To: Design team
Subject: Benchtop welding positioner

Small pipe and job-welding shops turn short pipe ends and flanges by hand under the torch, and their seams show it. They need a benchtop welding headstock: a motor-driven three-jaw chuck on a head that tilts. We expect to build 60 a year.

**Work**
- Round work from 6 to 50 mm gripped outside, bores from 50 to 120 mm gripped inside, and flanges up to 450 mm across.
- 50 kg with the chuck facing straight up and 25 kg at any other tilt, with the centre of mass up to 50 mm from the chuck's face.
- A purge hose or slim bar of 25 mm must pass through the centre while the spindle is level.

**Motion**
- Endless rotation both ways at 0.2 to 5 rpm, with 20 N m for off-centre work. It must not run on or back when stopped.
- Tilt from level to straight up, set by hand at any angle with no more than 80 N, and free of play during the weld. Someone will push the adjuster against its end with 150 N; nothing may yield.

**Welding and supply**
- 300 A of return current, kept away from bearings, gears and mains earth. The customer's return cable ends in an M10 lug.
- 230 V through an IEC 60320 C13 lead.
- The welder starts the turn hands-free, has a stop within reach, and can have the machine switch the torch through a potential-free contact.

**Place**
- An indoor bench with spatter and grinding dust. Footprint up to 750 by 650 mm, plugs included. Four M12 bolts, in holes drilled to suit.
- 80 kg at most, so that a small shop hoist can place it.

We are a sheet-metal and machine shop. At this volume there will be no moulds, patterns or press tools. Our edge tumbler takes sheets up to 300 mm long; anything longer is brushed by hand.

The designer's answer:

**What the work asks of the machine**

The worst tilt load comes with the spindle level. I expect the chuck's face about 138 mm ahead of the tilt axis, so 25 kg acts at 188 mm: 245 N × 0.188 m = 46 N m. Rotation needs 20 N m, which is 25 kg some 80 mm off centre. Straight up, 50 kg is a 490 N thrust along the spindle. The harshest case for the tilt gear is not the work but a person pushing 150 N against the end of travel.

**A head between two brackets**

A head on one bracket would leave the other side open. But 50 kg at 0.21 m from the plate is 103 N m, and an 8 mm plate 288 mm wide and 255 mm high would lean by about 0.6 degrees under the work alone. Two brackets share the load without that moment, so the head hangs between plates 416 mm apart.

The tilt axis crosses the spindle axis 300 mm above the bench. The deck is 45 mm high, which leaves a radius of 255 mm for work that needs 225. The chuck sits ahead of the tilt axis and the gear motor behind it, so their weights partly balance.

Base and brackets are 8 mm S235. A 12 mm base would add 10 kg and could pass the 80 kg limit.

**Turning slowly round an open centre**

A gear motor in line with the spindle would block the passage. A 60:1 worm reducer alone gives only 0.16 N m × 60 × 0.5 = 4.8 N m, at 50 rpm. So I put the motor and reducer to one side and add a spur pair of 16 and 160 teeth, module 1.5, at 132 mm centres. The total is 600:1: 3,000 rpm becomes 5 rpm, and 4.8 × 10 × 0.96 = 46 N m. The reducer locks itself, so no mechanical brake is fitted. At 0.2 rpm the motor turns at 120 rpm, and its 100-pulse encoder still gives 200 pulses a second to control by.

The spindle has a 30 mm bore and runs in two sealed 6009 bearings 70 mm apart. The work hangs 139 mm ahead of the front bearing: 245 × 209 / 70 = 730 N there, a small load for this size. The bore sets the bearings, not the load.

The motor plate stands on three pillars. It swings about one of them on slots, which sets the gear backlash without shims.

**A tilt that a hand can set**

A clamp alone would be simple, but 25 kg would drop when it is loosened. A worm on a toothed sector moves the head and holds it. With 77 teeth to the circle and a single start, 90 degrees take 19.25 turns of a 100 mm handwheel.

At the stop, 150 N on the handle's 38 mm radius is 5.7 N m. With friction of 0.08 that gives 5,700 / (18 × tan 9.65°) = 1,860 N on a tooth. The bronze sector is 10 mm wide with module 3 teeth, so the root sees 1,860 / (10 × 3 × 0.44) = 141 MPa. The worm is overhung, and its 16 mm journal of C45 sees about 205 MPa.

The lead angle is 4.8 degrees. The mesh alone holds if its friction exceeds tan 4.8° × cos 20° = 0.079. That is a thin margin, though friction in the worm's bushes adds to it. Should grease halve the mesh's 0.079, the work would turn the worm with 0.5 × 46 / 77 = 0.3 N m, which a 0.4 N m friction brake on its shaft must hold. An M6 clamp on the right bracket squeezes the head's wall at 55 mm radius and takes out the backlash for the weld. A peg in a slotted quadrant gives hard stops at 0 and 90 degrees.

**Keeping 300 A out of the bearings**

A return clamp on the work would wind up its cable. Current through the spindle would pit the bearings. So a laminate cup, six sleeves and a ceramic dowel insulate the faceplate from the spindle, and two 32 mm copper-graphite brushes press on its back. Each has 804 mm² of face, so 300 A is 0.19 A/mm². Braids, a copper busbar and a 50 mm² lead carry the current to an insulated brass stud with an M10 thread on the left bracket. The lead leaves the head 10 mm above the tilt axis, so it needs the same length at both ends of the tilt.

**Made without tooling**

The frame, head and box are laser-cut, bent sheet, welded or screwed. Spindle, pins, bearing housing and chuck ring are turned. The gears are hobbed. Long sheets are brushed before bending. The bosses for the trunnion pins are welded in first and reamed in line afterwards, so weld distortion doesn't reach the axis. Bell-mouthed bronze bushes forgive a small lean of the brackets.

I buy the 150 mm scroll chuck, motor, reducer, bearings, handwheel, power supply, switches, pedal and connectors.

**Controls under the swing**

A separate control cabinet would need its own bench space. The box fits on the deck under the shallow left half of the head, where the gear cover passes its edge at 29 mm. The head's edge stops 26 mm from the box front as it comes level, room for a finger; a front 9 mm nearer would leave 17 and could trap one. Mains inlet, switch and speed knob look out through the left bracket. Four sockets at the rear have different pole counts, so plugs can't be swapped.

A speed board in the box holds the set speed by the encoder and carries the relays. A pedal starts the turn. A pendant carries the stop, the direction selector and a switch that disables the torch contact. One cable serves motor, encoder and turn sensor; it loops to the head near the tilt axis.

**Assembly and service**

The bearing cartridge goes into the head from the front, then come brush gear, main gear and drive. The control box is wired on the open deck. The left bracket follows, then the head on a block, then the right bracket. The worm goes in next and its backlash is set in wide screw holes. Faceplate and chuck follow from the front. The box cover goes on last, before only the pendant, pedal and plugs, so it comes off again without touching the tilt gear.

**Check against the brief**

- Grip: met, 3 to 62 mm outside and about 41 to 146 mm in bores.
- Work of 450 mm across: met, 255 mm radius over the deck.
- Passage: met, 28 mm at the insulator and in the spindle's liner.
- 50 kg upward: met by calculation, 490 N of thrust on the spindle bearings and some 150 N of turning parts, against about 7 kN, half a 6009's static rating.
- 25 kg at other tilts: missed until the worm has its brake, because the mesh alone holds by a thin margin. The brake's seat is to be worked out, as the worm housing has only 4 mm of wall round its bore, and so is how it keeps 0.4 N m on an oily shaft. Even then holding depends in part on worm friction and is to be tested.
- Endless rotation both ways: met, no cable runs to the turning parts.
- Speed range: 5 rpm met; smooth running at 0.2 rpm to be tested.
- Torque: met, 46 N m calculated against 20.
- No running on or back: the reducer locks itself; to be tested with off-centre work.
- Tilt range: met, 0 to 90 degrees.
- Hand force: about 50 N estimated, 61 N with the brake's 0.4 / 0.038 = 11 N; to be tested.
- Play during the weld: the clamp is there to remove it; to be tested.
- 150 N at the stop: should grease halve the friction, a tooth takes 5,700 / (18 × tan 7.2°) = 2,510 N. That is 190 MPa at its root and about 275 in the worm's journal, near the 305 of normalised C45. So the worm must be quenched and tempered and the sector hard-rolled; the model names neither. The stop peg takes 216 N m / 88 mm = 2.5 kN some 5.5 mm from the head's wall. An 8 mm spigot would see about 270 MPa there, above the yield of S235, so the peg keeps its full 12 mm through the wall, for 270 × (8 / 12)³ = 80 MPa. The 3 mm wall alone would bend to about 2,500 × 5.5 / (6 × 3²) = 255 MPa round the peg, so the 5 mm index plate reaches out behind it and holds the peg too. Bent together, the two see at most 2,500 × 5.5 × 2.5 / (3 × (3³ + 5³)) = 75 MPa. With the spindle level, 25 kg of work adds its 46 N m to the 216, which raises the peg to 97 MPa and the plates to 91, or to 125 and 117 with such grease, against 235. Peg, weld and wall are to be tested.
- 300 A: missed until a guard parts the lead from the tilt worm. The path itself is insulated throughout. A bare bar through the passage would lean on the spindle and bypass it, so a glued glass-epoxy tube lines the spindle to 5 mm past the gear cover; 1 mm thick, it leaves 28 mm. Heating is to be tested, above all in the 16 mm² braids at 150 A each. Without a pause, cable tables allow about 285 A in the lead and 135 in a braid, so both must grow unless the buyer confirms a duty below 80%.
- M10 return and C13 lead: met, by a tapped stud and a C14 inlet.
- Hands-free start, stop and torch contact: provided; their board is to be tested.
- Footprint: met, 660 mm wide and about 565 mm deep with plugs and cable loops, within 750 by 650.
- Bench bolts: met, four 16 mm holes for M12.
- Mass: met by estimate, about 75 kg with brake and guard against 80; weigh the first one.
- Spatter and dust: the bearings are sealed, but the tilt worm is open until its guard also covers the mesh. The box has no slots, as they would face the work, so its heat leaves through the walls. The supply loses some 10 W at the motor's 67 W, and the board about 5. With 0.11 m² of free wall at 5.5 W/m² for each degree, the inside runs 15 / (0.11 × 5.5) = 25 degrees above the room. To be tested.
- No special tooling: met, nothing we make is moulded, cast or stamped.

Two more weak spots remain. The handwheel sits behind the head and is reached from the rear; the buyer is to be asked whether the benches allow it. The welding lead passes the tilt worm at about 7 mm and relies on its clip to stay there. A sheet guard must part them; its fit is to be worked out.

The model that follows lacks the worm's brake and guard. Four steps hold up its release:

1. Add the worm's brake; try 25 kg, clamp loose.
2. Add the guard between worm and lead, and over the mesh.
3. Call for both tempers; try 150 N at the stop.
4. Settle the duty at 300 A.

design.py (build123d, millimetres) builds the pieces and their assembly, and ends with product, the parts list, where each made piece names the folder of its shop programs. Its other words: bodies: what moves as one, the first standing still; joins: how the copies of a body hold; joints: a tree, each at 0 in the pose drawn; after: joints that move first; holds_by: the pair that keeps a setting, or hand, or load; stops: copies that meet at the end of a range; couples: gears, screws, belts and cables; followers: pushed along until they touch; springs: their two ends; cables: drawn only; order: each copy with the way it comes from, and how far; show: about six seconds of the product at work; stands: false if it is held, hung or bolted down; mounted: what a wall, door or bench holds; carries: the load of its use; yearly: how many are made in a year; spec: the ratings, loads, sizes and flows of such a product; drives: what moves each axis; tools: tool points with their payload; unit: two parts of one bought reducer or screw. Part 1 of 4:

FILE: design.py
"""Benchtop welding positioner: a tilting head with a motor-driven faceplate and a three-jaw chuck.

x runs along the tilt axis, y to the rear, z up. The origin lies on the bench, under the crossing of the two axes.
"""
import math

from build123d import *


# ---------------------------------------------------------------- stock and standard holes
PLATE, PLATE_R = 8, 6.5
BOX_T, BOX_R, BOX_REAR_R = 5, 5, 8  # walls of the control box, bend radius in steel and in aluminium
SHELL_T, LID_T, BOX_LID_T, COVER_T = 3, 2.5, 2, 1.5  # each is bent at a radius of its own thickness
PITCH = {3: 0.5, 4: 0.7, 5: 0.8, 6: 1, 8: 1.25, 10: 1.5}
CLEAR = {3: 3.4, 4: 4.5, 5: 5.5, 6: 6.6, 8: 9, 10: 11}
TAP_DRILL = {3: 2.5, 4: 3.3, 5: 4.2, 6: 5, 8: 6.8, 10: 8.5}
WASHER = {4: (4.3, 9, 0.8), 8: (8.4, 16, 1.6), 10: (10.5, 20, 2)}  # ISO 7089: bore, outside, thickness
CONICAL = {5: (5.3, 11, 1.2), 8: (8.4, 18, 2), 10: (10.5, 23, 2.5)}  # DIN 6796 spring washers, pressed flat
LARGE_WASHER, PENNY_WASHER, TOOTHED_WASHER = (5.3, 15, 1), (5.3, 20, 1.2), (4.3, 8, 0.5)
CLINCH_HOLE = {4: 5.4, 5: 6.4, 8: 10.5}
LEAD_IN = 0.5
EDGE_BREAK = 0.3  # on the cut edges of sheets too large for the tumbler; their blanks are brushed by hand
SEAM = 0.5  # gap between neighbouring sheets

# ---------------------------------------------------------------- base and brackets
BASE_W, DECK_W, DECK_Z = 660, 526, 45
BASE_FRONT, BASE_REAR, BASE_CORNER = -110, 340, 12
BENCH_HOLE, BENCH_X, BENCH_Y = 16, 304, (-44, 274)
AXIS_Z = 300
BRACKET_X, BRACKET_TOP, BRACKET_NOSE = 208, 345, -38  # inner face, top edge, front edge
FOOT_X, FOOT_FRONT, FOOT_REAR, FOOT_CORNER = 254, 46, 334, 8
FOOT_HOLE_X, FOOT_HOLE_Y = 238, (90, 195, 300)
FOOT_HOLE = 8.4  # close holes in the deck, which locate the brackets
BRACKET_CORNERS = [(287, 232, 30), (194, 256, 80), (155, BRACKET_TOP, 28), (BRACKET_NOSE, BRACKET_TOP, 25),
                   (BRACKET_NOSE, 186, 50), (FOOT_FRONT, 138, 80)]  # y, z, radius

# ---------------------------------------------------------------- tilt axis
TILT = 90
PIN_D, PIN_END, PIN_PLAY = 45, 228, 0.17  # the pressed bush closes by 0.07, which leaves 0.1 to run
PIN_SHANK, PIN_SHANK_L, PRESS = 25, 13.5, 0.04
BOSS_D, BOSS_L, BOSS_SPIGOT, BOSS_PROUD = 54, 14, 49, 4.8  # it stands out of the wall for its fillet weld
BUSH_D, BUSH_PRESS, BUSH_FLANGE, BUSH_FLANGE_T, BUSH_PROUD, END_PLAY = 50, 0.07, 55, 2, 0.3, 0.2
BUSH_LAND, BUSH_MOUTH = 5, 45.6  # the pin runs on a short land, so a bracket may lean by a degree
THRUST_WASHER = (45, 55, 3)  # DIN 988, on the right only: that bracket locates the head, the left one floats by 3
COLLAR_D, COLLAR_T = 68, 8
COLLAR_SCREW = 4
CLAMP_R, CLAMP_ANGLE, CLAMP_HOLE, CLAMP_SLOT, SLOT_END_R = 55, -30, 10.5, 7, 58
CLAMP_PAD, CLAMP_FACE, CLAMP_SCREW_L = 14, 24, 30  # spigot and face of the pad
SHOE_W, SHOE_T, SHOE_ARC, SHOE_PLAY = 14, 8, 10, 0.6
INDEX_PLATE, INDEX_PLATE_T = (40, 70, 21), 5  # inner and outer radius, degrees beyond the ends of the tilt
PEG_D, PEG_L, PEG_R, PEG_ANGLE = 12, 9, 88, 5  # hard stop
PEG_EAR = (106, 14)  # the index plate's ear behind the peg: outer radius, degrees to each side
QUADRANT = (40, 104, 11)  # inner and outer radius, degrees beyond the slot

# ---------------------------------------------------------------- tilt worm; y and z from the tilt axis
TILT_MODULE, SECTOR_TEETH, SECTOR_BACKLASH, MESH_ANGLE = 3, 77, 0.15, -60  # one start: 4.7 degrees a turn
WORM_D, WORM_L, WORM_NECK, WORM_JOURNAL, WORM_X = 36, 26, 22, 16, -148
LEAD_ANGLE = math.degrees(math.asin(TILT_MODULE / WORM_D))  # 4.8 degrees: it locks itself by a thin margin only, so the worm needs a brake
FACE_MODULE = TILT_MODULE / math.cos(math.radians(LEAD_ANGLE))
WORM_LEAD, SECTOR_R = math.pi * FACE_MODULE, FACE_MODULE * SECTOR_TEETH / 2
SECTOR_W, SECTOR_BORE, SECTOR_FRONT = 10, 88, 42  # width, inner radius, front edge
SECTOR_ENDS = (-1.5, 20.5)  # pitches from the tooth in mesh at zero tilt, so both ends lie in a gap
SECTOR_HOLES_R, SECTOR_SCREWS, SECTOR_DOWELS = 100, (-52, -15, 22), (-40, 10)
WEB_T, WEB_R, WEB_FRONT, WEB_WINDOW = 5, 110, 18, (82, 48)  # window: radius, front edge
WORM_BUSH = (22, 16, 28, 3)  # flanged sintered bush, ISO 2795: outside, length, flange, its thickness
BLOCK_Z, BLOCK_W, BLOCK_FOOT, BLOCK_FOOT_T, BLOCK_FOOT_Z = (70, 140), 30, 34, 11, 85  # worm housing; z runs along the worm from its middle
BLOCK_EAR_Z = (125, 145)  # the foot's ear on the sector's side, behind the head's swing
BLOCK_SCREWS, BLOCK_HOLE = [(-25, 96), (-25, 135), (25, 135)], 10  # the wide holes set the backlash; the screws are tightened to 25 N m
BLOCK_REACH = WORM_X + BRACKET_X - PLATE
WHEEL_D, WHEEL_BORE, WHEEL_HUB, WHEEL_H, HANDLE = 100, 12, (28, 18), 30, (38, 18, 50)  # handle: radius, diameter, length
WHEEL_KEY, WORM_THREAD_L = (4, 4, 12, 2.5, 1.8), 16
WORM_SHOULDER, WHEEL_Z = BLOCK_Z[0] - WORM_BUSH[3], BLOCK_Z[1] + WORM_BUSH[3] + END_PLAY
WHEEL_SEAT_END = WHEEL_Z + WHEEL_HUB[1] - 0.5
WORM_END, WORM_RELIEF = WHEEL_Z + WHEEL_HUB[1] + WORM_THREAD_L, 7.7
PAD_CLIP = (178, -115)
PAD_CORNERS = [(118, -68), (167, -40), (159, -24), (177, -14), (211, -74), (190, -126), (164, -126), (134, -96)]

# ---------------------------------------------------------------- head; heights from the tilt axis
HEAD_W, HEAD_H, HEAD_FRONT, HEAD_REAR, HEAD_STEP = 396, 304, -34, 174, 36
LEFT_LIP_X, RIGHT_LIP_X, DEEP_X, LIP_H = WORM_X + SECTOR_W / 2, 174, 20, 22  # rear lips, and the wall of the deep part
LID_RELIEF = 3  # radius in the lids' inside corner
REAR_SCREWS = [(x, z) for x in (45, 150) for z in (138, -138)] + [(183, 70), (183, -70)]
GEAR_COVER_Y, GEAR_COVER_H, GEAR_COVER_SLOPE = 63.5, 236, 25  # its corner passes the control box at 29, room for a finger
GEAR_COVER_X, GEAR_COVER_SLANT, GEAR_COVER_BRIM = LEFT_LIP_X + WEB_T, 45, 146  # its end slants from the sector's web
GEAR_COVER_SCREWS = [(x, z) for x in (-105, -5) for z in (138, -138)]
GLAND_X, MOTOR_GLAND_Z, LEAD_GLAND_Z = -173, 44, 10  # so the lead needs the same length at both ends of the tilt
MOTOR_GLAND, LEAD_GLAND, CABLE, SENSOR_CABLE, LEAD = 16, 25, 7, 4, 13.5  # the lead is 50 mm2
MOTOR_GLAND_BODY, LEAD_GLAND_BODY = (19, 23), (29, 27)  # across flats, height
RIB_X, RIB_PAD, RIB_EDGE, SEAT_WINDOW = (-44, 66), 152, 13, 146  # reinforcing plate
RIB_Y = HEAD_FRONT + SHELL_T + PLATE  # its rear face
CLIP_AT, CLIP_T, CLIP_REACH = (25, 98), 1.2, 8  # cable clips
LEAD_CLIP_D = 20  # the lead slides in its clip, which keeps it off the worm

# ---------------------------------------------------------------- faceplate and spindle
TABLE_D, TABLE_T, TABLE_FRONT, TABLE_TURN = 300, 10, -82, 94.5
TABLE_BACK = TABLE_FRONT + TABLE_T
RING_T = 8
REGISTER_D, TABLE_RECESS, CHUCK_RECESS, RING_BORE = 110, 2, 4, 100
PILOT_D, PILOT_L, FLANGE_D, FLANGE_T, FLANGE_PCD, DOWEL = 44, 8.5, 96, 10, 76, 6
CUP_D, CUP_FLANGE, CUP_T, CUP_FLOOR, CUP_BORE, PASSAGE = 50, 102, 3, 2, 28, 30  # insulator between spindle and faceplate
SLEEVE_HOLE, SLEEVE_FLANGE, SLEEVE_T = 12, 19, 2  # insulating sleeves of the faceplate's screws
FLANGE_Y = TABLE_BACK + CUP_T  # front face of the spindle's flange
SLIP = 0.03  # comes off each spigot
BEARING_BORE, BEARING_D, BEARING_W, BEARING_SPAN = 45, 75, 16, 70  # ball bearing 6009-2RS
BALLS, BALL_D, BALL_PCD = 13, 8.7, 60
BEARING_Y = FLANGE_Y + FLANGE_T + 2  # front face of the front bearing and of the housing
SHOULDER_D, HOUSING_BORE, HOUSING_D = 53, 69, 90
HOUSING_FLANGE, HOUSING_FLANGE_T, HOUSING_PCD = 136, 10, 116
HOUSING_END, HOUSING_SEAT = BEARING_Y + BEARING_SPAN + BEARING_W, BEARING_D - 0.02  # the seats are M7
HUB_D, NUT_THREAD, NUT_PITCH, NUT_T, TAB_T, TAB_W = 44, 40, 1.5, 9, 1.25, 6  # locknut KM8, tab washer MB8
NUT_RELIEF, BEARING_SEAT, HUB_SEAT = NUT_THREAD - 2.4, BEARING_BORE + 0.01, HUB_D - 0.04  # the seats are k6 and f7
KEY = (8, 7, 12, 4, 3.3)  # DIN 6885: width, height, length, depth in the shaft, depth in the hub
KEY_Y, SPINDLE_END, DOWEL_ANGLE, DOWEL_SEAT = 39, 59, 30, 6.1  # the ceramic dowel only clocks the faceplate
TAB_SLOT = (TAB_W + 0.4, 3, 22, SPINDLE_END - 4)  # width, depth, length, middle

# ---------------------------------------------------------------- drive
MODULE, GEAR_TEETH, PINION_TEETH, SHIFT, BACKLASH, WORM_RATIO = 1.5, 160, 16, 0.3, 0.07, 60
GEAR_Y, GEAR_W, PINION_W, PINION_ANGLE = 33, 14, 17, -30
GEAR_REAR = GEAR_Y + GEAR_W
GEAR_HUB, GEAR_RIM, GEAR_SPOKES, SPOKE_W = 76, 216, 5, 18
CENTRES = MODULE * (GEAR_TEETH + PINION_TEETH) / 2
PINION_Y, PINION_NECK, PINION_SHAFT = GEAR_Y - 1.5, 19, 14
PINION_KEY, PINION_KEY_AT, PINION_THREAD = (5, 5, 25, 3, 2.3), 22, 12
MOTOR_PLATE_Y, MOTOR_PLATE_T, MOTOR_PLATE_EDGE = GEAR_REAR + 6, 5, 13
PILLARS, PILLAR_AF, PILLAR_THREAD = [(54, 124), (54, -124), (168, -124)], 17, 14
PIVOT_HOLE, MESH_SLOT = 8.5, 12  # the motor plate swings about the first pillar and shifts the centres 0.8 either way
REDUCER_PILOT, REDUCER_PILOT_L, REDUCER_PCD, REDUCER_W, REDUCER_CENTRES = 55, 2.5, 65, 58, 30  # size 30 worm reducer
REDUCER_INPUT, MOTOR_D, MOTOR_L, ENCODER_L = 55, 55, 112, 12
MOTOR_PLATE_REAR = MOTOR_PLATE_Y + MOTOR_PLATE_T
PINION_SHOULDER = MOTOR_PLATE_REAR - REDUCER_PILOT_L - PINION_Y
PINION_L = PINION_SHOULDER + REDUCER_W + 2 * REDUCER_PILOT_L + END_PLAY  # the washer seats on the shaft, just clear of the hollow output
SENSOR_R, SENSOR_ANGLE, SENSOR_D, SENSOR_L, SENSOR_GAP = 78, 30, 12, 45, 1

# ---------------------------------------------------------------- welding current return
BRUSH_R, BRUSH_ANGLES, BRUSH_D, BRUSH_L, BRUSH_PLAY, BRAID = 103, (162, 198), 32, 25, 0.2, 5  # they run on the faceplate's back
INSULATOR_T, INSULATOR_SIZE, INSULATOR_ANGLES = 10, (79, 127, 44, 122), (143, 217)  # size: inner and outer radius, degrees to each side, flat
HOLDER_D, HOLDER_FLANGE, HOLDER_FLANGE_T, HOLDER_FLOOR, HOLDER_AIR = 37, 44, 3, 9, 3  # air: to the faceplate and to the head's wall
HOLDER_SPAN, BRAID_HOLE = 25, 12
BUSBAR_Y, BUSBAR_W, BUSBAR_L, BUSBAR_T, BUSBAR_BOLT_X = -23, 32, 108, 3, -93  # its front face, on the holders
HOLDER_L = BUSBAR_Y - TABLE_BACK - HOLDER_AIR
SPRING_D, SPRING_WIRE, SPRING_FREE, SPRING_COILS = 26, 1.6, 35, 4  # 20 N
SPRING_L = BUSBAR_Y - HOLDER_FLOOR - TABLE_BACK - BRUSH_L
LEAD_LUG = (39, 20, 3, 14)  # reach, width and thickness of the palm, barrel
POST_AT, POST_D, POST_H, POST_THREAD = (285, 179), 32, 35, 13  # standoff insulator inside the left bracket
STUD_AF, STUD_HEX_L, STUD_THREAD, STUD_FOOT, STUD_RELIEF = 22, 30, 20, 15, 7.7

# ---------------------------------------------------------------- scroll chuck; heights from its back face
CHUCK_D, CHUCK_H, CHUCK_BORE, CHUCK_PCD, CHUCK_BOLT_ANGLE = 150, 48, 40, 132, -30
CHUCK_CBORE, CHUCK_CBORE_DEPTH = 10.5, 15  # takes M6 heads
MASTER_W, MASTER_R, MASTER_TOP, SLOT_FLOOR = 18, (20, 74), 3, 32.3
JAW_W, JAW_TIP, JAW_STEPS, JAW_SCREWS = 22, 11, [(27, 34), (52, 26), (72, 18)], (26, 60)  # steps: radius, height
JAW_SEATS, JAW_SCREW_L = (18, 10), (22, 14)
JAW_TRAVEL = (-9.5, 20)  # grips bars of 3 to 62 mm, and pipes from inside on its steps
SCROLL_HUB, SCROLL_D, SCROLL_Z, SCROLL_PITCH, SCROLL_RIDGE = 54, 108, (25.4, 32), 6, 3.5
SCROLL_START, SCROLL_TURNS = 30, 3.5
CROWN_TEETH, KEY_TEETH, CROWN_MODULE, KEY_Z, KEY_D = 63, 9, 1.6, 16.2, 18
CROWN_R, CROWN_FACE = CROWN_TEETH * CROWN_MODULE / 2, 0.8

# ---------------------------------------------------------------- control box
BOX_RIGHT, BOX_FRONT, BOX_REAR, BOX_FOOT_X = -15, 63, 299, 15  # the front leaves room for a finger when the head is level
BOX_TOP = 150
BOX_SIDE_X = BOX_RIGHT - BOX_LID_T  # outer face of the side wall
BOX_FOOT_HOLES = [(2, 118), (2, 232)]
SKIRT_Z, SKIRT_SCREWS = 86, [(92, 108), (265, 108)]
PANEL_LIP, PANEL_SCREWS, LID_SCREWS, DRIVER_HOLE = 19, [(-196, 92), (-196, 190)], [(-196, 80), (-196, 237)], 9
REAR_FOOT_HOLES = [(-55, 327), (-168, 327)]
INLET_AT, INLET_CUT, INLET_WINDOW = (279, 102), (27.5, 32), (36, 39)  # IEC 60320 C14 inlet
ROCKER_AT, ROCKER_CUT, ROCKER_WINDOW = (241, 96), (22.2, 30.2), (28, 46)
ROCKER_PIVOT, ROCKER_TILT = 1.1, 8
KNOB_AT, KNOB_D, KNOB_L, KNOB_X, KNOB_DIMPLE = (120, 104), 18, 37, -215, (9, 2)
POT_SHAFT, POT_HOLE, POT_TAB, KNOB_BORE_L, KNOB_SCREW_Z = 6, 8.3, 11.5, 19, 11
SOCKETS_AT, SOCKET_HOLE = {"pedal": (-85, 78), "welder": (-140, 78), "pendant": (-85, 118), "head": (-140, 118)}, 16.2
POLES, PLUG_L = {"pedal": 3, "welder": 4, "pendant": 6, "head": 7}, 41  # no plug fits another's socket
SUPPLY, SUPPLY_AT, SUPPLY_HOLES, SUPPLY_STEP = (129, 97, 30), (-75, 145), (105, 77), 17
TRAY, TRAY_HOLES, TRAY_SHIFT = (97, 147, 2), (50, 138), 15
BOARD, BOARD_AT, BOARD_HOLES, BOARD_LIFT = (62, 158, 1.6), (-159, 150), (52, 148), 8
EARTH_SCREWS, PANEL_STUD, COVER_STUD = [(-160, 250), (-160, 278)], (281, 72), (-60, 280)
CORE, LUG_T, LUG_L = 2.6, 1, 16  # mains and earth wires and their lugs
BOARD_PLUGS = {"supply": (17, -68), "speed": (-22, -66), "head": (-22, 36), "pendant": (12, 59), "pedal": (12, 71), "welder": (-10, 71)}  # from the board's middle

# ---------------------------------------------------------------- pendant and pedal; on 2 m leads they go where the welder stands, and are drawn stowed
PENDANT, PENDANT_WALL, PENDANT_SPLIT, PENDANT_AT = (68, 140, 65), 3, 50, (-54, 228)
PENDANT_SCREWS, PENDANT_GLAND_Z, BUTTON_PITCH, BUTTON_HOLE = (54, 126), 15, 42, 22.3
PEDAL, PEDAL_BASE_L, PEDAL_HINGE, PEDAL_SWING, PEDAL_AT = (65, 90, 30), 114, (38, 22), 4.5, (120, 215)

LOW = (Align.CENTER, Align.CENTER, Align.MIN)
HIGH = (Align.CENTER, Align.CENTER, Align.MAX)


# ================================================================ helpers
def polar(r, angle):
    return r * math.cos(math.radians(angle)), r * math.sin(math.radians(angle))


def turn(point, angle):
    (c, s), (x, y) = polar(1, angle), point
    return x * c - y * s, x * s + y * c


def circle_of(pcd, count, start=0):
    return [polar(pcd / 2, start + k * 360 / count) for k in range(count)]


def grid_of(size, at=(0, 0)):
    return [(at[0] + i * size[0] / 2, at[1] + j * size[1] / 2) for j in (-1, 1) for i in (-1, 1)]


def bent(points, thickness, radius):
    """Section of a bent sheet, from the corners of its middle line."""
    with BuildSketch() as section:
        with BuildLine():
            FilletPolyline(*points, radius=radius + thickness / 2)
        trace(line_width=thickness)
    return section.sketch


def rounded(corners):
    """A polygon of (x, y) or (x, y, corner radius)."""
    with BuildSketch() as outline:
        Polygon(*[corner[:2] for corner in corners], align=None)
        for x, y, radius in (corner for corner in corners if len(corner) == 3):
            fillet(outline.vertices().sort_by_distance((x, y, 0))[0], radius)
    return outline.sketch


def sector(inner, outer, start, end, corner):
    with BuildSketch() as outline:
        with BuildLine():
            a, b = CenterArc((0, 0), inner, start, end - start), CenterArc((0, 0), outer, start, end - start)
            Line(a @ 0, b @ 0)
            Line(a @ 1, b @ 1)
        make_face()
        fillet(outline.vertices(), corner)
    return outline.sketch


def arc_slot(radius, start, end, width):
    with BuildSketch() as outline:
        SlotArc(CenterArc((0, 0), radius, start, end - start, mode=Mode.PRIVATE), width)
    return outline.sketch


def cut_edges(sheet, thickness):
    """The edges of a sheet's outline and openings, on both its faces."""
    skins = sheet.faces().filter_by(lambda face: all(abs(edge.length - thickness) > 0.001 for edge in face.edges()))
    edges = [edge for face in skins for edge in face.edges()]
    return [edge for edge in edges if edges.count(edge) == 1]


def half_section(*points):
    """Half the section of a turned piece: (diameter, z), or (diameter, z, chamfer)."""
    with BuildSketch(Plane.XZ) as section:
        corners = [Vector(point[0] / 2, point[1]) for point in points]
        outline = []
        for k, (point, corner) in enumerate(zip(points, corners)):
            sides = corners[k - 1], corners[(k + 1) % len(corners)]
            outline += [corner + (side - corner).normalized() * point[2] for side in sides] if len(point) == 3 else [corner]
        Polygon(*outline, align=None)
    return section.sketch


def drilled(d, depth):
    """A blind hole with the drill's point, running down from z = 0."""
    return revolve(half_section((0, 0), (d, 0), (d, -depth), (0, -depth - 0.3 * d)), Axis.Z, mode=Mode.PRIVATE)


def tapped(d, depth):
    """A blind thread, drilled three pitches deeper, running down from z = 0."""
    core, floor = TAP_DRILL[d], depth + 3 * PITCH[d]
    profile = half_section((0, 0), (d, 0), (d, -depth), (core, -depth), (core, -floor), (0, -floor - 0.3 * core))
    return revolve(profile, Axis.Z, mode=Mode.PRIVATE)


def barbs(width, length, z, tip):
    """Two catches, 0.5 proud of a tongue of this width; they hold at z and lead in from z = tip."""
    with BuildPart(mode=Mode.PRIVATE) as catches:
        with BuildSketch(Plane.XZ):
            Polygon((width / 2 - 0.5, z), (width / 2 + 0.5, z), (width / 2 - 0.5, tip), align=None)
            mirror(about=Plane.YZ)
        extrude(amount=length / 2, both=True)
    return catches.part


def gear_outline(teeth, module, shift, backlash):
    """Involute teeth of 20 degrees; one tooth lies on +x."""
    pitch, pressure = module * teeth / 2, math.radians(20)
    base, root, tip = pitch * math.cos(pressure), pitch + module * (shift - 1.25), pitch + module * (shift + 1)
    thickness = module * (math.pi / 2 + 2 * shift * math.tan(pressure)) - backlash

    def half_angle(r):
        roll = math.acos(min(base / r, 1))
        return math.degrees(thickness / 2 / pitch + math.tan(pressure) - pressure - math.tan(roll) + roll)

    foot = max(base, root)
    radii = [foot + (tip - foot) * f for f in (0, 0.15, 0.4, 0.7, 1)]
    edges = []
    for middle in (k * 360 / teeth for k in range(teeth)):
        for side in (-1, 1):
            flank = [Vector(polar(r, middle + side * half_angle(r))) for r in radii]
            edges.append(Edge.make_spline(flank) if base > root else Edge.make_three_point_arc(*flank[::2]))
            if base > root:
                edges.append(Edge.make_line(polar(root, middle + side * half_angle(foot)), flank[0]))
        edges.append(Edge.make_three_point_arc(*[polar(tip, middle + side * half_angle(tip)) for side in (-1, 0, 1)]))
        gap = half_angle(foot), 180 / teeth, 360 / teeth - half_angle(foot)
        edges.append(Edge.make_three_point_arc(*[polar(root, middle + a) for a in gap]))
    return Face(Wire(edges))


def keyway(bore, key):
    """A hub's bore with its keyway on +x."""
    with BuildSketch() as outline:
        Circle(bore / 2)
        Rectangle(bore / 2 + key[4], key[0], align=(Align.MIN, Align.CENTER))
    return outline.sketch


CLAMP_AT, PEG_AT = polar(CLAMP_R, CLAMP_ANGLE), polar(PEG_R, PEG_ANGLE)
PINION_AT, SENSOR_AT = polar(CENTRES, PINION_ANGLE), polar(SENSOR_R, SENSOR_ANGLE)
REDUCER_SCREWS = [(PINION_AT[0] + x, PINION_AT[1] + z) for x, z in circle_of(REDUCER_PCD, 4, 45)]
BRUSHES_AT, INSULATOR_SCREWS = [[polar(BRUSH_R, angle) for angle in angles] for angles in (BRUSH_ANGLES, INSULATOR_ANGLES)]
HOLDER_SCREWS = [(x, z + math.copysign(HOLDER_SPAN / 2, z) * out) for x, z in BRUSHES_AT for out in (-1, 1)]
SECTOR_SCREWS_AT, SECTOR_DOWELS_AT = [[polar(SECTOR_HOLES_R, angle) for angle in angles] for angles in (SECTOR_SCREWS, SECTOR_DOWELS)]
PAD_SCREWS = [turn((SECTOR_R + WORM_D / 2 - x, z), MESH_ANGLE) for x, z in BLOCK_SCREWS]
BOARD_POSTS, TRAY_POSTS = grid_of(BOARD_HOLES, BOARD_AT), grid_of(TRAY_HOLES, (SUPPLY_AT[0] + TRAY_SHIFT, SUPPLY_AT[1]))
FOOT_HOLES = [(side * FOOT_HOLE_X, y) for side in (1, -1) for y in FOOT_HOLE_Y]


# ================================================================ frame
def make_base():
    """Hat section. The brackets and the box wall are screwed on from below."""
    leg, deck, foot = (DECK_W - PLATE) / 2, DECK_Z - PLATE / 2, PLATE / 2
    with BuildPart() as base:
        with BuildSketch(Plane.XZ.offset(-BASE_REAR)):
            add(bent([(-BASE_W / 2, foot), (-leg, foot), (-leg, deck), (leg, deck), (leg, foot), (BASE_W / 2, foot)], PLATE, PLATE_R))
        extrude(amount=BASE_REAR - BASE_FRONT)
        corners = base.edges().filter_by(Axis.Z).group_by(Axis.X)
        fillet(corners[0] + corners[-1], BASE_CORNER)
        with Locations(*[(side * BENCH_X, y) for side in (1, -1) for y in BENCH_Y]):
            Hole(BENCH_HOLE / 2)
        chamfer(cut_edges(base, PLATE), EDGE_BREAK)
        for d, places in ((FOOT_HOLE, FOOT_HOLES), (CLEAR[5], BOX_FOOT_HOLES)):
            with Locations(*places):
                Hole(d / 2)
        for d, places in ((5, REAR_FOOT_HOLES), (4, PANEL_SCREWS + EARTH_SCREWS), (3, BOARD_POSTS + TRAY_POSTS)):
            with Locations(*[down(x, y, DECK_Z - PLATE) for x, y in places]):  # the threads' open ends are countersunk
                CounterSinkHole(d / 2, d / 2 + EDGE_BREAK, counter_sink_angle=90)
    return base.part


def bracket(side):
    """A side plate with its foot turned outward; the origin lies on the tilt axis, on the inner face."""
    bottom, reach = DECK_Z - AXIS_Z, FOOT_X - BRACKET_X
    bend_top = bottom + PLATE + PLATE_R
    with BuildPart() as plate:
        with BuildSketch(Plane.XZ.offset(-FOOT_REAR)):
            add(bent([(side * PLATE / 2, BRACKET_TOP - AXIS_Z), (side * PLATE / 2, bottom + PLATE / 2), (side * reach, bottom + PLATE / 2)], PLATE, PLATE_R))
        extrude(amount=FOOT_REAR - BRACKET_NOSE)
        with BuildSketch(Plane.YZ):
            add(rounded([(FOOT_FRONT, bottom), (FOOT_REAR, bottom), (FOOT_REAR, bend_top + 1, 5), *[(y, z - AXIS_Z, r) for y, z, r in BRACKET_CORNERS]]))
        extrude(amount=reach, both=True, mode=Mode.INTERSECT)
        fillet(plate.edges().filter_by(Axis.Z).group_by(Axis.X)[-1 if side > 0 else 0], FOOT_CORNER)
        chamfer(cut_edges(plate, PLATE), EDGE_BREAK)
        with Locations(*[(side * (FOOT_HOLE_X - BRACKET_X), y, bottom + PLATE) for y in FOOT_HOLE_Y]):
            Hole(8 / 2)
        with Locations(Plane.YZ):
            Hole(BUSH_D / 2)
    return plate.part


def make_right_bracket():
    """The head of the tilt's clamp screw lies sunk in its small hole."""
    with BuildPart() as plate:
        add(bracket(1))
        with Locations(Plane.YZ), Locations(CLAMP_AT):
            Hole(CLAMP_HOLE / 2)
    return plate.part


def make_left_bracket():
    """Mains inlet, switch and speed knob look out through it."""
    with BuildPart() as plate:
        add(bracket(-1))
        with BuildSketch(Plane.YZ):
            for (y, z), size in ((INLET_AT, INLET_WINDOW), (ROCKER_AT, ROCKER_WINDOW)):
                with Locations((y, z - AXIS_Z)):
                    RectangleRounded(*size, 3)
            with Locations((KNOB_AT[0], KNOB_AT[1] - AXIS_Z)):
                Circle(KNOB_D / 2 + 1.5)
        extrude(amount=-PLATE, mode=Mode.SUBTRACT)
        chamfer(plate.edges(Select.LAST).filter_by(Plane.YZ), EDGE_BREAK)
    return plate.part


def make_quadrant():
    """Its slot ends the tilt both ways, and it carries the clamp's pad"""
    inner, outer, beyond = QUADRANT
    play = 0.75
    short = math.degrees((play - 0.1) / PEG_R)
    with BuildPart() as quadrant:
        with BuildSketch():
            add(sector(inner, outer, PEG_ANGLE - TILT - beyond, PEG_ANGLE + beyond, 6))
            add(arc_slot(PEG_R, PEG_ANGLE - TILT + short, PEG_ANGLE - short, PEG_D + 2 * play), mode=Mode.SUBTRACT)
        extrude(amount=PLATE)
        with Locations(CLAMP_AT):
            Hole(CLAMP_PAD / 2)
    return quadrant.part


def make_trunnion_bush():
    """Bell-mouthed to both sides of its land; the right one's flange takes the thrust"""
    flange, end, land = -BUSH_FLANGE_T, PLATE + BUSH_PROUD, (PLATE - BUSH_FLANGE_T - BUSH_LAND) / 2
    with BuildPart() as bush:
        revolve(half_section((BUSH_MOUTH, flange), (BUSH_FLANGE, flange, LEAD_IN), (BUSH_FLANGE, 0), (BUSH_D + BUSH_PRESS, 0),
                             (BUSH_D + BUSH_PRESS, end, LEAD_IN), (BUSH_MOUTH, end), (PIN_D, land + BUSH_LAND), (PIN_D, land)), Axis.Z)
    return bush.part


def make_trunnion_pin():
    d, end = PIN_D - PIN_PLAY, PIN_END - HEAD_W / 2 - BOSS_PROUD
    with BuildPart() as pin:
        revolve(half_section((0, -PIN_SHANK_L), (PIN_SHANK + PRESS, -PIN_SHANK_L, 1), (PIN_SHANK + PRESS, 0), (d, 0), (d, end, LEAD_IN), (0, end)), Axis.Z)
    return pin.part


def make_collar():
    with BuildPart() as collar:
        revolve(half_section((PIN_D, 0, LEAD_IN), (COLLAR_D, 0, LEAD_IN), (COLLAR_D, COLLAR_T, LEAD_IN), (PIN_D, COLLAR_T, LEAD_IN)), Axis.Z)
        with BuildSketch(Plane.YZ):  # set screw
            with Locations((0, COLLAR_T / 2)):
                Circle(COLLAR_SCREW / 2)
        extrude(amount=COLLAR_D, mode=Mode.SUBTRACT)
    return collar.part


def make_clamp_pad():
    """The clamp screw squeezes the head's wall between this and the shoe. z = 0 is the quadrant's inner face"""
    face = HEAD_W / 2 + PLATE - BRACKET_X
    with BuildPart() as pad:
        revolve(half_section((CLEAR[6], face), (CLAMP_FACE, face, LEAD_IN), (CLAMP_FACE, 0), (CLAMP_PAD + PRESS, 0), (CLAMP_PAD + PRESS, PLATE, LEAD_IN), (CLEAR[6], PLATE)), Axis.Z)
    return pad.part


def make_clamp_shoe():
    """The clamp screw's nut; the index plate's slot keeps it from turning"""
    with BuildPart() as shoe:
        extrude(arc_slot(CLAMP_R, -SHOE_ARC / 2, SHOE_ARC / 2, SHOE_W), SHOE_T, dir=(0, 0, 1))
        with Locations((CLAMP_R, 0)):
            Hole(6 / 2)
    return shoe.part


# ================================================================ tilt worm
def make_tilt_sector():
    """Helical teeth, which let the worm shift sideways; they bear the handwheel cranked hard against the stops. z = 0 is its middle"""
    twist = math.degrees(SECTOR_W / 2 * math.tan(math.radians(LEAD_ANGLE)) / SECTOR_R)
    teeth = gear_outline(SECTOR_TEETH, FACE_MODULE, 0, SECTOR_BACKLASH)
    with BuildPart() as part:
        loft([Location((0, 0, side * SECTOR_W / 2), MESH_ANGLE + side * twist) * teeth for side in (-1, 1)], ruled=True)
        extrude(sector_outline(SECTOR_R + 2 * TILT_MODULE), SECTOR_W, both=True, mode=Mode.INTERSECT)
        for d, places in ((CLEAR[6], SECTOR_SCREWS_AT), (DOWEL, SECTOR_DOWELS_AT)):
            with Locations(*places):
                Hole(d / 2)
    return part.part


def sector_outline(outer):
    with BuildSketch() as outline:
        add(sector(SECTOR_BORE, outer, *[MESH_ANGLE + end * 360 / SECTOR_TEETH for end in SECTOR_ENDS], 0.5))
        with Locations((SECTOR_FRONT, 0)):
            Rectangle(outer, 2 * outer, align=(Align.MIN, Align.CENTER), mode=Mode.INTERSECT)
    return outline.sketch


def make_sector_web():
    """Welded to the head's left lip and between its lids; it carries the sector"""
    radius, front = WEB_WINDOW
    with BuildSketch() as window:
        Circle(radius)
        with Locations((front, 0)):
            Rectangle(radius, 2 * radius, align=(Align.MIN, Align.CENTER), mode=Mode.INTERSECT)
        fillet(window.vertices().filter_by(lambda v: abs(v.Y) > 1), 8)
    with BuildPart() as web:
        with BuildSketch():
            Circle(WEB_R)
            with Locations((WEB_FRONT, 0)):
                Rectangle(WEB_R, HEAD_H, align=(Align.MIN, Align.CENTER), mode=Mode.INTERSECT)
                Rectangle(HEAD_STEP - WEB_FRONT, HEAD_H - 2 * LID_T, align=(Align.MIN, Align.CENTER))
            add(window.sketch, mode=Mode.SUBTRACT)
        extrude(amount=WEB_T)
        with Locations(*SECTOR_SCREWS_AT, *SECTOR_DOWELS_AT):
            Hole(6 / 2)
    return web.part


def worm_blank():
    tips, journal, seat = WORM_D + 2 * TILT_MODULE, WORM_JOURNAL - SLIP, WHEEL_BORE - 0.02
    with BuildPart() as blank:
        revolve(half_section((0, -WORM_L / 2), (tips, -WORM_L / 2, TILT_MODULE), (tips, WORM_L / 2, TILT_MODULE), (WORM_NECK, WORM_L / 2), (WORM_NECK, WORM_SHOULDER, LEAD_IN),
                             (journal, WORM_SHOULDER), (journal, WHEEL_Z, 0.3), (seat, WHEEL_Z), (seat, WHEEL_SEAT_END, LEAD_IN), (WORM_RELIEF, WHEEL_SEAT_END),
                             (WORM_RELIEF, WHEEL_SEAT_END + 3), (10, WHEEL_SEAT_END + 3), (10, WORM_END, 1), (0, WORM_END)), Axis.Z)
    return blank.part


def make_tilt_worm():
    """One right-hand start, overhung from its two bushes; the handwheel is keyed on its end, and its nut is tightened to 15 N m. z = 0 is the middle of the thread"""
    root, beyond, lean = WORM_D / 2 - 1.25 * TILT_MODULE, WORM_D / 2 + TILT_MODULE + 0.3, math.tan(math.radians(20))
    with BuildSketch(Plane.XZ) as groove:
        Polygon(*[(r, side * (WORM_LEAD / 4 + (r - WORM_D / 2) * lean)) for r, side in ((root, -1), (beyond, -1), (beyond, 1), (root, 1))], align=None)
    one_turn = sweep(groove.sketch, Helix(WORM_LEAD, WORM_LEAD, WORM_D / 2), is_frenet=True)
    with BuildPart() as worm:
        add(worm_blank())
        for k in range(-3, 3):
            with Locations((0, 0, k * WORM_LEAD)):
                add(one_turn, mode=Mode.SUBTRACT)
        with BuildSketch(Plane.YZ.offset(WHEEL_BORE / 2 - WHEEL_KEY[3])):
            with Locations((0, WHEEL_Z + WHEEL_HUB[1] / 2)):
                SlotOverall(WHEEL_KEY[2], WHEEL_KEY[0], rotation=90)
        extrude(amount=WHEEL_BORE, mode=Mode.SUBTRACT)
    return worm.part


def make_worm_housing():
    """Holds the worm's two bushes. It lies as the worm does, with its foot toward -y"""
    (front, rear), (ear, heel), half = BLOCK_Z, BLOCK_EAR_Z, BLOCK_W / 2
    with BuildPart() as housing:
        with BuildSketch(Plane.XZ.offset(BLOCK_REACH)):
            add(rounded([(half, front), (half, ear, 9), (BLOCK_FOOT, ear, 8), (BLOCK_FOOT, heel, 8), (-BLOCK_FOOT, heel, 8), (-BLOCK_FOOT, BLOCK_FOOT_Z, 8), (-half, front)]))
            with Locations(*BLOCK_SCREWS):
                Circle(BLOCK_HOLE / 2, mode=Mode.SUBTRACT)
        extrude(amount=-BLOCK_FOOT_T)
        with Locations((0, -BLOCK_REACH, front)):
            Box(BLOCK_W, BLOCK_REACH + half, rear - front, align=(Align.CENTER, Align.MIN, Align.MIN))
        with Locations((0, 0, rear)):
            Hole(WORM_BUSH[0] / 2)
        chamfer(housing.edges().filter_by(GeomType.CIRCLE).filter_by(lambda e: abs(e.radius - WORM_BUSH[0] / 2) < 0.01), LEAD_IN)
    return housing.part


def make_worm_pad():
    """Welded inside the left bracket; it takes the screws of the worm housing and of the cable clips, and its face is left bare"""
    with BuildPart() as pad:
        extrude(rounded([(*corner, 6) for corner in PAD_CORNERS]), PLATE, dir=(0, 0, 1))
        for d, places in ((8, PAD_SCREWS), (4, [PAD_CLIP])):
            with Locations(*places):
                Hole(d / 2)
    return pad.part


# ================================================================ head
def make_head_shell():
    """Front, short left wall and long right wall, each wall with a lip at the rear."""
    wall, front, step, rear = (HEAD_W - SHELL_T) / 2, HEAD_FRONT + SHELL_T / 2, HEAD_STEP - SHELL_T / 2, HEAD_REAR - SHELL_T / 2
    with BuildPart() as shell:
        with BuildSketch():
            add(bent([(LEFT_LIP_X, step), (-wall, step), (-wall, front), (wall, front), (wall, rear), (RIGHT_LIP_X, rear)], SHELL_T, SHELL_T))
        extrude(amount=HEAD_H / 2, both=True)
        chamfer(cut_edges(shell, SHELL_T), EDGE_BREAK)
        with BuildSketch(Plane.XZ):
            Circle(SEAT_WINDOW / 2)
            add(arc_slot(BRUSH_R, *BRUSH_ANGLES, HOLDER_D + 2 * HOLDER_AIR))
            with Locations(*INSULATOR_SCREWS):
                Circle(CLINCH_HOLE[5] / 2)
        extrude(amount=-HEAD_FRONT, mode=Mode.SUBTRACT)
        with Locations(Plane.YZ):
            Hole(BOSS_SPIGOT / 2 + 0.15)
        with BuildSketch(Plane.YZ):
            add(arc_slot(CLAMP_R, CLAMP_ANGLE - 1, CLAMP_ANGLE + TILT + 1, CLAMP_SLOT))
            with Locations(polar(SLOT_END_R, CLAMP_ANGLE + TILT + 1)):  # the slot ends in a hole, just above the bracket
                Circle(CLAMP_SLOT / 2)
            with Locations(PEG_AT):
                Circle(PEG_D / 2)
        extrude(amount=HEAD_W, mode=Mode.SUBTRACT)
        with BuildSketch(Plane.XZ):
            with Locations(*[at for at in REAR_SCREWS if at[0] > RIGHT_LIP_X]):
                Circle(CLINCH_HOLE[5] / 2)
            for z, thread in ((MOTOR_GLAND_Z, MOTOR_GLAND), (LEAD_GLAND_Z, LEAD_GLAND)):
                with Locations((GLAND_X, z)):
                    Circle(thread / 2 + 0.1)
        extrude(amount=-HEAD_REAR, mode=Mode.SUBTRACT)
    return shell.part


def make_head_top():
    """Closes the shell; its two lips carry the covers. z = 0 is its outer face"""
    wall, front, rim = HEAD_W / 2 - SHELL_T, HEAD_FRONT + SHELL_T, 2 * LID_T
    left, deep, right = LEFT_LIP_X + WEB_T + 2, DEEP_X + COVER_T + SEAM, RIGHT_LIP_X - 2
    step, rear = HEAD_STEP - rim, HEAD_REAR - rim
    left_lip, right_lip = HEAD_STEP - SHELL_T, HEAD_REAR - SHELL_T
    with BuildPart() as top:
        with BuildSketch():
            add(rounded([(-wall, front, SHELL_T), (wall, front, SHELL_T), (wall, right_lip, SHELL_T), (right + 2, right_lip), (right + 2, rear - 2), (right, rear - 2),
                         (right, rear), (deep, rear), (deep, step), (left, step), (left, step - 2), (left - 2, step - 2), (left - 2, left_lip), (-wall, left_lip, SHELL_T)]))
            with Locations((deep - LID_RELIEF, step)):
                Circle(LID_RELIEF, mode=Mode.SUBTRACT)
        extrude(amount=-LID_T)
        chamfer(cut_edges(top, LID_T), EDGE_BREAK)
        for x0, x1, y in ((left, deep - 2 * LID_RELIEF, HEAD_STEP), (deep, right, HEAD_REAR)):
            with BuildPart() as lip:
                with BuildSketch(Plane.YZ.offset(x0)):
                    add(bent([(y - rim - 5, -LID_T / 2), (y - LID_T / 2, -LID_T / 2), (y - LID_T / 2, -LIP_H)], LID_T, LID_T))
                extrude(amount=x1 - x0)
                chamfer(cut_edges(lip, LID_T), EDGE_BREAK)
        with Locations(Plane.XZ), Locations(*[(x, z - HEAD_H / 2) for x, z in REAR_SCREWS + GEAR_COVER_SCREWS if x < RIGHT_LIP_X and z > 0]):
            Hole(CLINCH_HOLE[5] / 2)
    return top.part


def make_head_bottom():
    with BuildPart() as bottom:
        add(mirror(make_head_top(), Plane.XY, mode=Mode.PRIVATE))
    return bottom.part


def make_reinforcing_plate():
    """Seat of the bearing housing and foot of the three pillars"""
    end, (corner_x, corner_z) = HEAD_H / 2 - LID_T, PILLARS[2]
    with BuildPart() as plate:
        with BuildSketch() as outline:
            with Locations((sum(RIB_X) / 2, 0)):
                Rectangle(RIB_X[1] - RIB_X[0], 2 * end)
            Circle(RIB_PAD / 2)
            Polygon((0, -end), (corner_x + RIB_EDGE, -end), (corner_x + RIB_EDGE, corner_z + RIB_EDGE), (0, corner_z + RIB_EDGE), align=None)
            fillet(outline.vertices().filter_by(lambda v: abs(v.Y) < end - 1), 10)
        extrude(amount=PLATE)
        Hole(HOUSING_D / 2)
        chamfer(plate.faces().sort_by(Axis.Z)[-1].inner_wires()[0].edges(), LEAD_IN)
        with Locations(*circle_of(HOUSING_PCD, 6), *PILLARS):
            Hole(8 / 2)
        with Locations(CLIP_AT):
            Hole(4 / 2)
    return plate.part


def make_trunnion_boss():
    """z = 0 is the inner face of the head's wall"""
    end = SHELL_T + BOSS_PROUD
    with BuildPart() as boss:
        revolve(half_section((PIN_SHANK, end - BOSS_L, LEAD_IN), (BOSS_D, end - BOSS_L, LEAD_IN), (BOSS_D, 0), (BOSS_SPIGOT, 0),
                             (BOSS_SPIGOT, end, LEAD_IN), (PIN_SHANK, end, 1)), Axis.Z)
    return boss.part


def make_index_plate():
    """Doubles the right wall round the clamp's slot, guides the shoe and backs the stop peg"""
    inner, outer, beyond = INDEX_PLATE
    start, end = CLAMP_ANGLE - SHOE_ARC / 2 - 1, CLAMP_ANGLE + TILT + SHOE_ARC / 2 + 1
    with BuildPart() as plate:
        with BuildSketch():
            add(sector(inner, outer, CLAMP_ANGLE - beyond, CLAMP_ANGLE + TILT + beyond, 5))
            add(sector(CLAMP_R, PEG_EAR[0], PEG_ANGLE - PEG_EAR[1], PEG_ANGLE + PEG_EAR[1], 5))
            add(arc_slot(CLAMP_R, start, end, SHOE_W + 2 * SHOE_PLAY), mode=Mode.SUBTRACT)
        extrude(amount=INDEX_PLATE_T)
        with Locations(PEG_AT):
            Hole(PEG_D / 2)
    return plate.part


def make_stop_peg():
    """Passes the head's wall and the index plate, and is welded at its inner end; z = 0 is the wall's outer face"""
    inner = -SHELL_T - INDEX_PLATE_T
    with BuildPart() as peg:
        revolve(half_section((0, inner), (PEG_D, inner, 1.5), (PEG_D, PEG_L, LEAD_IN), (0, PEG_L)), Axis.Z)
    return peg.part


def gear_cover_edge(y, out=0.0):
    """Half the height of the gear cover's outside at y, or of a line that lies out beyond it."""
    slope = math.radians(GEAR_COVER_SLOPE)
    return GEAR_COVER_H / 2 + (GEAR_COVER_Y - y) * math.tan(slope) + out / math.cos(slope)


def gear_cover_end(y, out=0.0):
    """x of the outside of the gear cover's closed end at y, or of a line that lies out beyond it."""
    slant = math.radians(GEAR_COVER_SLANT)
    return GEAR_COVER_X + (y - HEAD_STEP) * math.tan(slant) - out / math.cos(slant)

def make_gear_cover():
    """A hat section, screwed to the lids' lips; its open end lies in the rear cover's notch, and its closed end slants past the tilt worm"""
    rear, rim, half = GEAR_COVER_Y - COVER_T / 2, 2 * COVER_T, COVER_T / 2
    brim, ridge, fall = HEAD_STEP + half, gear_cover_end(GEAR_COVER_Y), GEAR_COVER_Y - HEAD_STEP - rim - 1
    narrow, wide = GEAR_COVER_H / 2 - rim, gear_cover_edge(HEAD_STEP + rim)
    upper = [(brim, GEAR_COVER_BRIM), (brim, gear_cover_edge(brim, -half)), (rear, gear_cover_edge(rear, -half))]
    near, far = ridge + rim * math.tan(math.radians(45 - GEAR_COVER_SLANT / 2)), gear_cover_end(GEAR_COVER_Y - fall, -rim)
    (cos_slope, sin_slope), (cos_slant, sin_slant), stub = polar(1, GEAR_COVER_SLOPE), polar(1, GEAR_COVER_SLANT), 10
    with BuildPart() as cover:
        with BuildSketch(Plane.YZ.offset(far)):
            add(bent(upper + [(y, -z) for y, z in upper[::-1]], COVER_T, COVER_T))
        extrude(amount=DEEP_X + COVER_T - far)
        for side in (1, -1):  # the sloping walls end along the slant
            with BuildSketch(Plane((0, GEAR_COVER_Y, side * GEAR_COVER_H / 2), (1, 0, 0), (0, side * sin_slope, cos_slope))):
                Polygon((far, narrow), (near, narrow), (near, -rim), (far, -fall / cos_slope), align=None)
            extrude(amount=GEAR_COVER_H / 2, both=True, mode=Mode.SUBTRACT)
        chamfer(cut_edges(cover, COVER_T), EDGE_BREAK)
        with BuildPart() as end:
            with BuildSketch():
                add(bent([(ridge + stub, rear), *[(gear_cover_end(y, -half), y) for y in (rear, brim)]], COVER_T, COVER_T))
            extrude(amount=wide, both=True)
            with BuildSketch(Plane((ridge, GEAR_COVER_Y, 0), (-sin_slant, -cos_slant, 0), (-cos_slant, sin_slant, 0))):
                edge = [(-2 * stub, narrow), (rim - 1, narrow), *[(down, gear_cover_edge(GEAR_COVER_Y - down * cos_slant)) for down in (rim + 1, 2 * fall)]]
                Polygon(*edge, *[(down, -z) for down, z in edge[::-1]], align=None)
            extrude(amount=2 * stub, both=True, mode=Mode.INTERSECT)
            chamfer(cut_edges(end, COVER_T), EDGE_BREAK)
        with Locations(Plane.XZ):
            Hole(PASSAGE / 2 + 2)
            with Locations(*GEAR_COVER_SCREWS):
                Hole(CLEAR[5] / 2)
    return cover.part


def make_rear_cover():
    """Rear and inner wall of the deep part, notched over the gear cover"""
    half, notch = COVER_T / 2, GEAR_COVER_Y + 2 * SEAM
    with BuildPart() as cover:
        with BuildSketch():
            add(bent([(DEEP_X + half, HEAD_STEP + COVER_T + SEAM), (DEEP_X + half, HEAD_REAR + half), (HEAD_W / 2 - SHELL_T, HEAD_REAR + half)], COVER_T, COVER_T))
        extrude(amount=HEAD_H / 2, both=True)
        with BuildSketch(Plane.YZ):
            Polygon(*[(y, side * gear_cover_edge(y, 2 * SEAM)) for y, side in ((HEAD_STEP, 1), (notch, 1), (notch, -1), (HEAD_STEP, -1))], align=None)
        extrude(amount=2 * DEEP_X, both=True, mode=Mode.SUBTRACT)
        chamfer(cut_edges(cover, COVER_T), EDGE_BREAK)
        with Locations(Plane.XZ), Locations(*REAR_SCREWS):
            Hole(CLEAR[5] / 2)
    return cover.part


# ================================================================ spindle; z runs to the rear, from the tilt axis
def make_bearing_housing():
    """Cartridge for two 6009 bearings"""
    seat, flange = HEAD_FRONT + SHELL_T, HEAD_FRONT + SHELL_T - HOUSING_FLANGE_T
    with BuildPart() as housing:
        revolve(half_section((HOUSING_SEAT, BEARING_Y, LEAD_IN), (HOUSING_D, BEARING_Y, LEAD_IN), (HOUSING_D, flange), (HOUSING_FLANGE, flange, LEAD_IN),
                             (HOUSING_FLANGE, seat, LEAD_IN), (HOUSING_D - SLIP, seat), (HOUSING_D - SLIP, RIB_Y + 2), (HOUSING_D - 4, RIB_Y + 6),
                             (HOUSING_D - 4, HOUSING_END, 1), (HOUSING_SEAT, HOUSING_END, LEAD_IN), (HOUSING_SEAT, HOUSING_END - BEARING_W),
                             (HOUSING_BORE, HOUSING_END - BEARING_W), (HOUSING_BORE, BEARING_Y + BEARING_W), (HOUSING_SEAT, BEARING_Y + BEARING_W)), Axis.Z)
        with Locations(*circle_of(HOUSING_PCD, 6)):
            Hole(CLEAR[8] / 2)
    return housing.part


def make_spindle():
    """Hollow, with k6 seats for the bearings"""
    nose, back, seat, hub = FLANGE_Y - PILOT_L, FLANGE_Y + FLANGE_T, BEARING_SEAT, HUB_SEAT
    with BuildPart() as spindle:
        revolve(half_section((PASSAGE, nose, LEAD_IN), (PILOT_D - SLIP, nose, LEAD_IN), (PILOT_D - SLIP, FLANGE_Y), (FLANGE_D, FLANGE_Y, LEAD_IN),
                             (FLANGE_D, back, LEAD_IN), (SHOULDER_D, back), (SHOULDER_D, BEARING_Y), (seat, BEARING_Y), (seat, HOUSING_END + 1),
                             (hub, HOUSING_END + 3), (hub, GEAR_REAR - 2, LEAD_IN), (NUT_RELIEF, GEAR_REAR - 2), (NUT_RELIEF, GEAR_REAR + 1),
                             (NUT_THREAD, GEAR_REAR + 1), (NUT_THREAD, SPINDLE_END, 1), (PASSAGE, SPINDLE_END, LEAD_IN)), Axis.Z)
        with Locations(*circle_of(FLANGE_PCD, 6)):
            Hole(8 / 2)
        with Locations(polar(FLANGE_PCD / 2, -DOWEL_ANGLE)):
            Hole(DOWEL_SEAT / 2)
        for floor, middle, length, width in ((HUB_D / 2 - KEY[3], KEY_Y, KEY[2] + KEY[0], KEY[0]), (NUT_THREAD / 2 - TAB_SLOT[1], TAB_SLOT[3], TAB_SLOT[2], TAB_SLOT[0])):
            with BuildSketch(Plane.YZ.offset(floor)):  # keyseat, and the slot for the washer's tab
                with Locations((0, middle)):
                    SlotOverall(length, width, rotation=90)
            extrude(amount=10, mode=Mode.SUBTRACT)
    return spindle.part


def make_spindle_liner():
    """Cut from glass-epoxy tube; it keeps a bare bar in the passage off the spindle and the gear cover"""
    nose, end, outside = FLANGE_Y - PILOT_L, GEAR_COVER_Y + 5, PASSAGE - SLIP
    with BuildPart() as liner:
        revolve(half_section((CUP_BORE, nose, LEAD_IN), (outside, nose), (outside, end), (CUP_BORE, end, LEAD_IN)), Axis.Z)
    return liner.part


def spacer(bore, length):
    with BuildPart() as tube:
        revolve(half_section((bore, 0, LEAD_IN), (SHOULDER_D, 0, LEAD_IN), (SHOULDER_D, length, LEAD_IN), (bore, length, LEAD_IN)), Axis.Z)
    return tube.part


def make_bearing_spacer():
    return spacer(BEARING_BORE + 0.2, BEARING_SPAN - BEARING_W)


def make_gear_spacer():
    return spacer(BEARING_BORE + 0.2, GEAR_Y - HOUSING_END)


def make_main_gear():
    """The bolt for the one-turn sensor stands on the spoke at +x"""
    with BuildSketch() as windows:
        Circle(GEAR_RIM / 2)
        Circle(GEAR_HUB / 2, mode=Mode.SUBTRACT)
        with PolarLocations(GEAR_RIM / 4, GEAR_SPOKES):
            Rectangle(GEAR_RIM / 2 + 2, SPOKE_W, mode=Mode.SUBTRACT)
        fillet(windows.vertices(), 8)
    with BuildPart() as gear:
        with BuildSketch():
            add(gear_outline(GEAR_TEETH, MODULE, -SHIFT, BACKLASH))
            add(windows.sketch, mode=Mode.SUBTRACT)
            Circle(HUB_D / 2, mode=Mode.SUBTRACT)
        extrude(amount=GEAR_W)
        chamfer(gear.edges().filter_by(GeomType.CIRCLE).filter_by(lambda e: abs(e.radius - HUB_D / 2) < 0.01), LEAD_IN)
        extrude(keyway(HUB_D, KEY), GEAR_W, mode=Mode.SUBTRACT)
        with Locations((SENSOR_R, 0)):
            Hole(6 / 2)
    return gear.part


def make_pinion_shaft():
    """The teeth are cut on the shaft, which is keyed in the reducer's hollow output"""
    shaft = PINION_SHAFT - 0.02
    with BuildPart() as pinion:
        extrude(gear_outline(PINION_TEETH, MODULE, SHIFT, BACKLASH), PINION_W, dir=(0, 0, 1))
        revolve(half_section((0, PINION_W), (PINION_NECK, PINION_W), (PINION_NECK, PINION_SHOULDER), (shaft, PINION_SHOULDER), (shaft, PINION_L, LEAD_IN), (0, PINION_L)), Axis.Z)
        with Locations((0, 0, PINION_L)):
            add(tapped(5, PINION_THREAD), mode=Mode.SUBTRACT)
        with BuildSketch(Plane.YZ.offset(PINION_SHAFT / 2 - PINION_KEY[3])):
            with Locations((0, PINION_SHOULDER + PINION_KEY_AT)):
                SlotOverall(PINION_KEY[2], PINION_KEY[0], rotation=90)
        extrude(amount=PINION_SHAFT, mode=Mode.SUBTRACT)
    return pinion.part


def make_pillar():
    """Hexagon bar, tapped at both ends"""
    length = MOTOR_PLATE_Y - RIB_Y
    with BuildPart() as pillar:
        with BuildSketch():
            RegularPolygon(PILLAR_AF / 2, 6, major_radius=False)
        extrude(amount=length)
        with Locations((0, 0, length), Location((0, 0, 0), (180, 0, 0))):
            add(tapped(8, PILLAR_THREAD), mode=Mode.SUBTRACT)
    return pillar.part


def make_motor_plate():
    """Carries gear motor and sensor; its slots set the backlash. x and y are the head's x and z"""
    (top_x, top_z), (_, low_z), (far_x, _), edge = *PILLARS, MOTOR_PLATE_EDGE
    with BuildPart() as plate:
        with BuildSketch():
            add(rounded([(top_x - edge, top_z + edge, 10), (top_x - edge, low_z - edge, 10), (far_x + edge, low_z - edge, 10), (far_x + edge, low_z + edge, 10),
                         (155, -22, 15), (92, -10, 15), (92, 60, 20), (top_x + edge, top_z + edge, 10)]))
            for x, z in PILLARS[1:]:
                with Locations((x, z)):
                    SlotOverall(MESH_SLOT, CLEAR[8], rotation=math.degrees(math.atan2(x - top_x, top_z - z)), mode=Mode.SUBTRACT)
        extrude(amount=MOTOR_PLATE_T)
        for d, places in ((REDUCER_PILOT, [PINION_AT]), (PIVOT_HOLE, PILLARS[:1]), (CLEAR[6], REDUCER_SCREWS), (SENSOR_D, [SENSOR_AT])):
            with Locations(*places):
                Hole(d / 2)
    return plate.part


def make_faceplate():
    """The brushes' track on its back is left bare."""
    with BuildPart() as plate:
        floor = TABLE_T - TABLE_RECESS
        revolve(half_section((CUP_D, 0, 1), (TABLE_D, 0, LEAD_IN), (TABLE_D, TABLE_T, LEAD_IN), (REGISTER_D, TABLE_T, LEAD_IN), (REGISTER_D, floor), (CUP_D, floor, LEAD_IN)), Axis.Z)
        for d, places in ((SLEEVE_HOLE, circle_of(FLANGE_PCD, 6)), (DOWEL_SEAT, [polar(FLANGE_PCD / 2, DOWEL_ANGLE)]), (6, circle_of(CHUCK_PCD, 3, CHUCK_BOLT_ANGLE))):
            with Locations(*places):
                Hole(d / 2)
    return plate.part


def make_chuck_ring():
    """Centres the chuck's recess on the faceplate's."""
    spigot, low, high = REGISTER_D - SLIP, 0.3 - TABLE_RECESS, RING_T + CHUCK_RECESS - 1
    with BuildPart() as ring:
        revolve(half_section((RING_BORE, low, LEAD_IN), (spigot, low, LEAD_IN), (spigot, 0), (CHUCK_D, 0, 0.3), (CHUCK_D, RING_T, 0.3),
                             (spigot, RING_T), (spigot, high, LEAD_IN), (RING_BORE, high, LEAD_IN)), Axis.Z)
        with Locations(*circle_of(CHUCK_PCD, 3, CHUCK_BOLT_ANGLE)):
            Hole(CLEAR[6] / 2)
    return ring.part


# ================================================================ welding current return
def make_table_insulator():
    """Parts the faceplate from the spindle, so that no welding current reaches bearings, gears or the mains earth.

    Its floor keeps the work off the spindle. z = 0 is the faceplate's back
    """
    top = TABLE_T - TABLE_RECESS
    with BuildPart() as cup:
        revolve(half_section((PILOT_D, -CUP_T, LEAD_IN), (CUP_FLANGE, -CUP_T, LEAD_IN), (CUP_FLANGE, 0), (CUP_D - SLIP, 0), (CUP_D - SLIP, top, LEAD_IN),
                             (CUP_BORE, top, LEAD_IN), (CUP_BORE, top - CUP_FLOOR), (PILOT_D, top - CUP_FLOOR)), Axis.Z)
        for d, places in ((CLEAR[8], circle_of(FLANGE_PCD, 6)), (DOWEL_SEAT, [polar(FLANGE_PCD / 2, DOWEL_ANGLE)])):
            with Locations(*places):
                Hole(d / 2)
    return cup.part
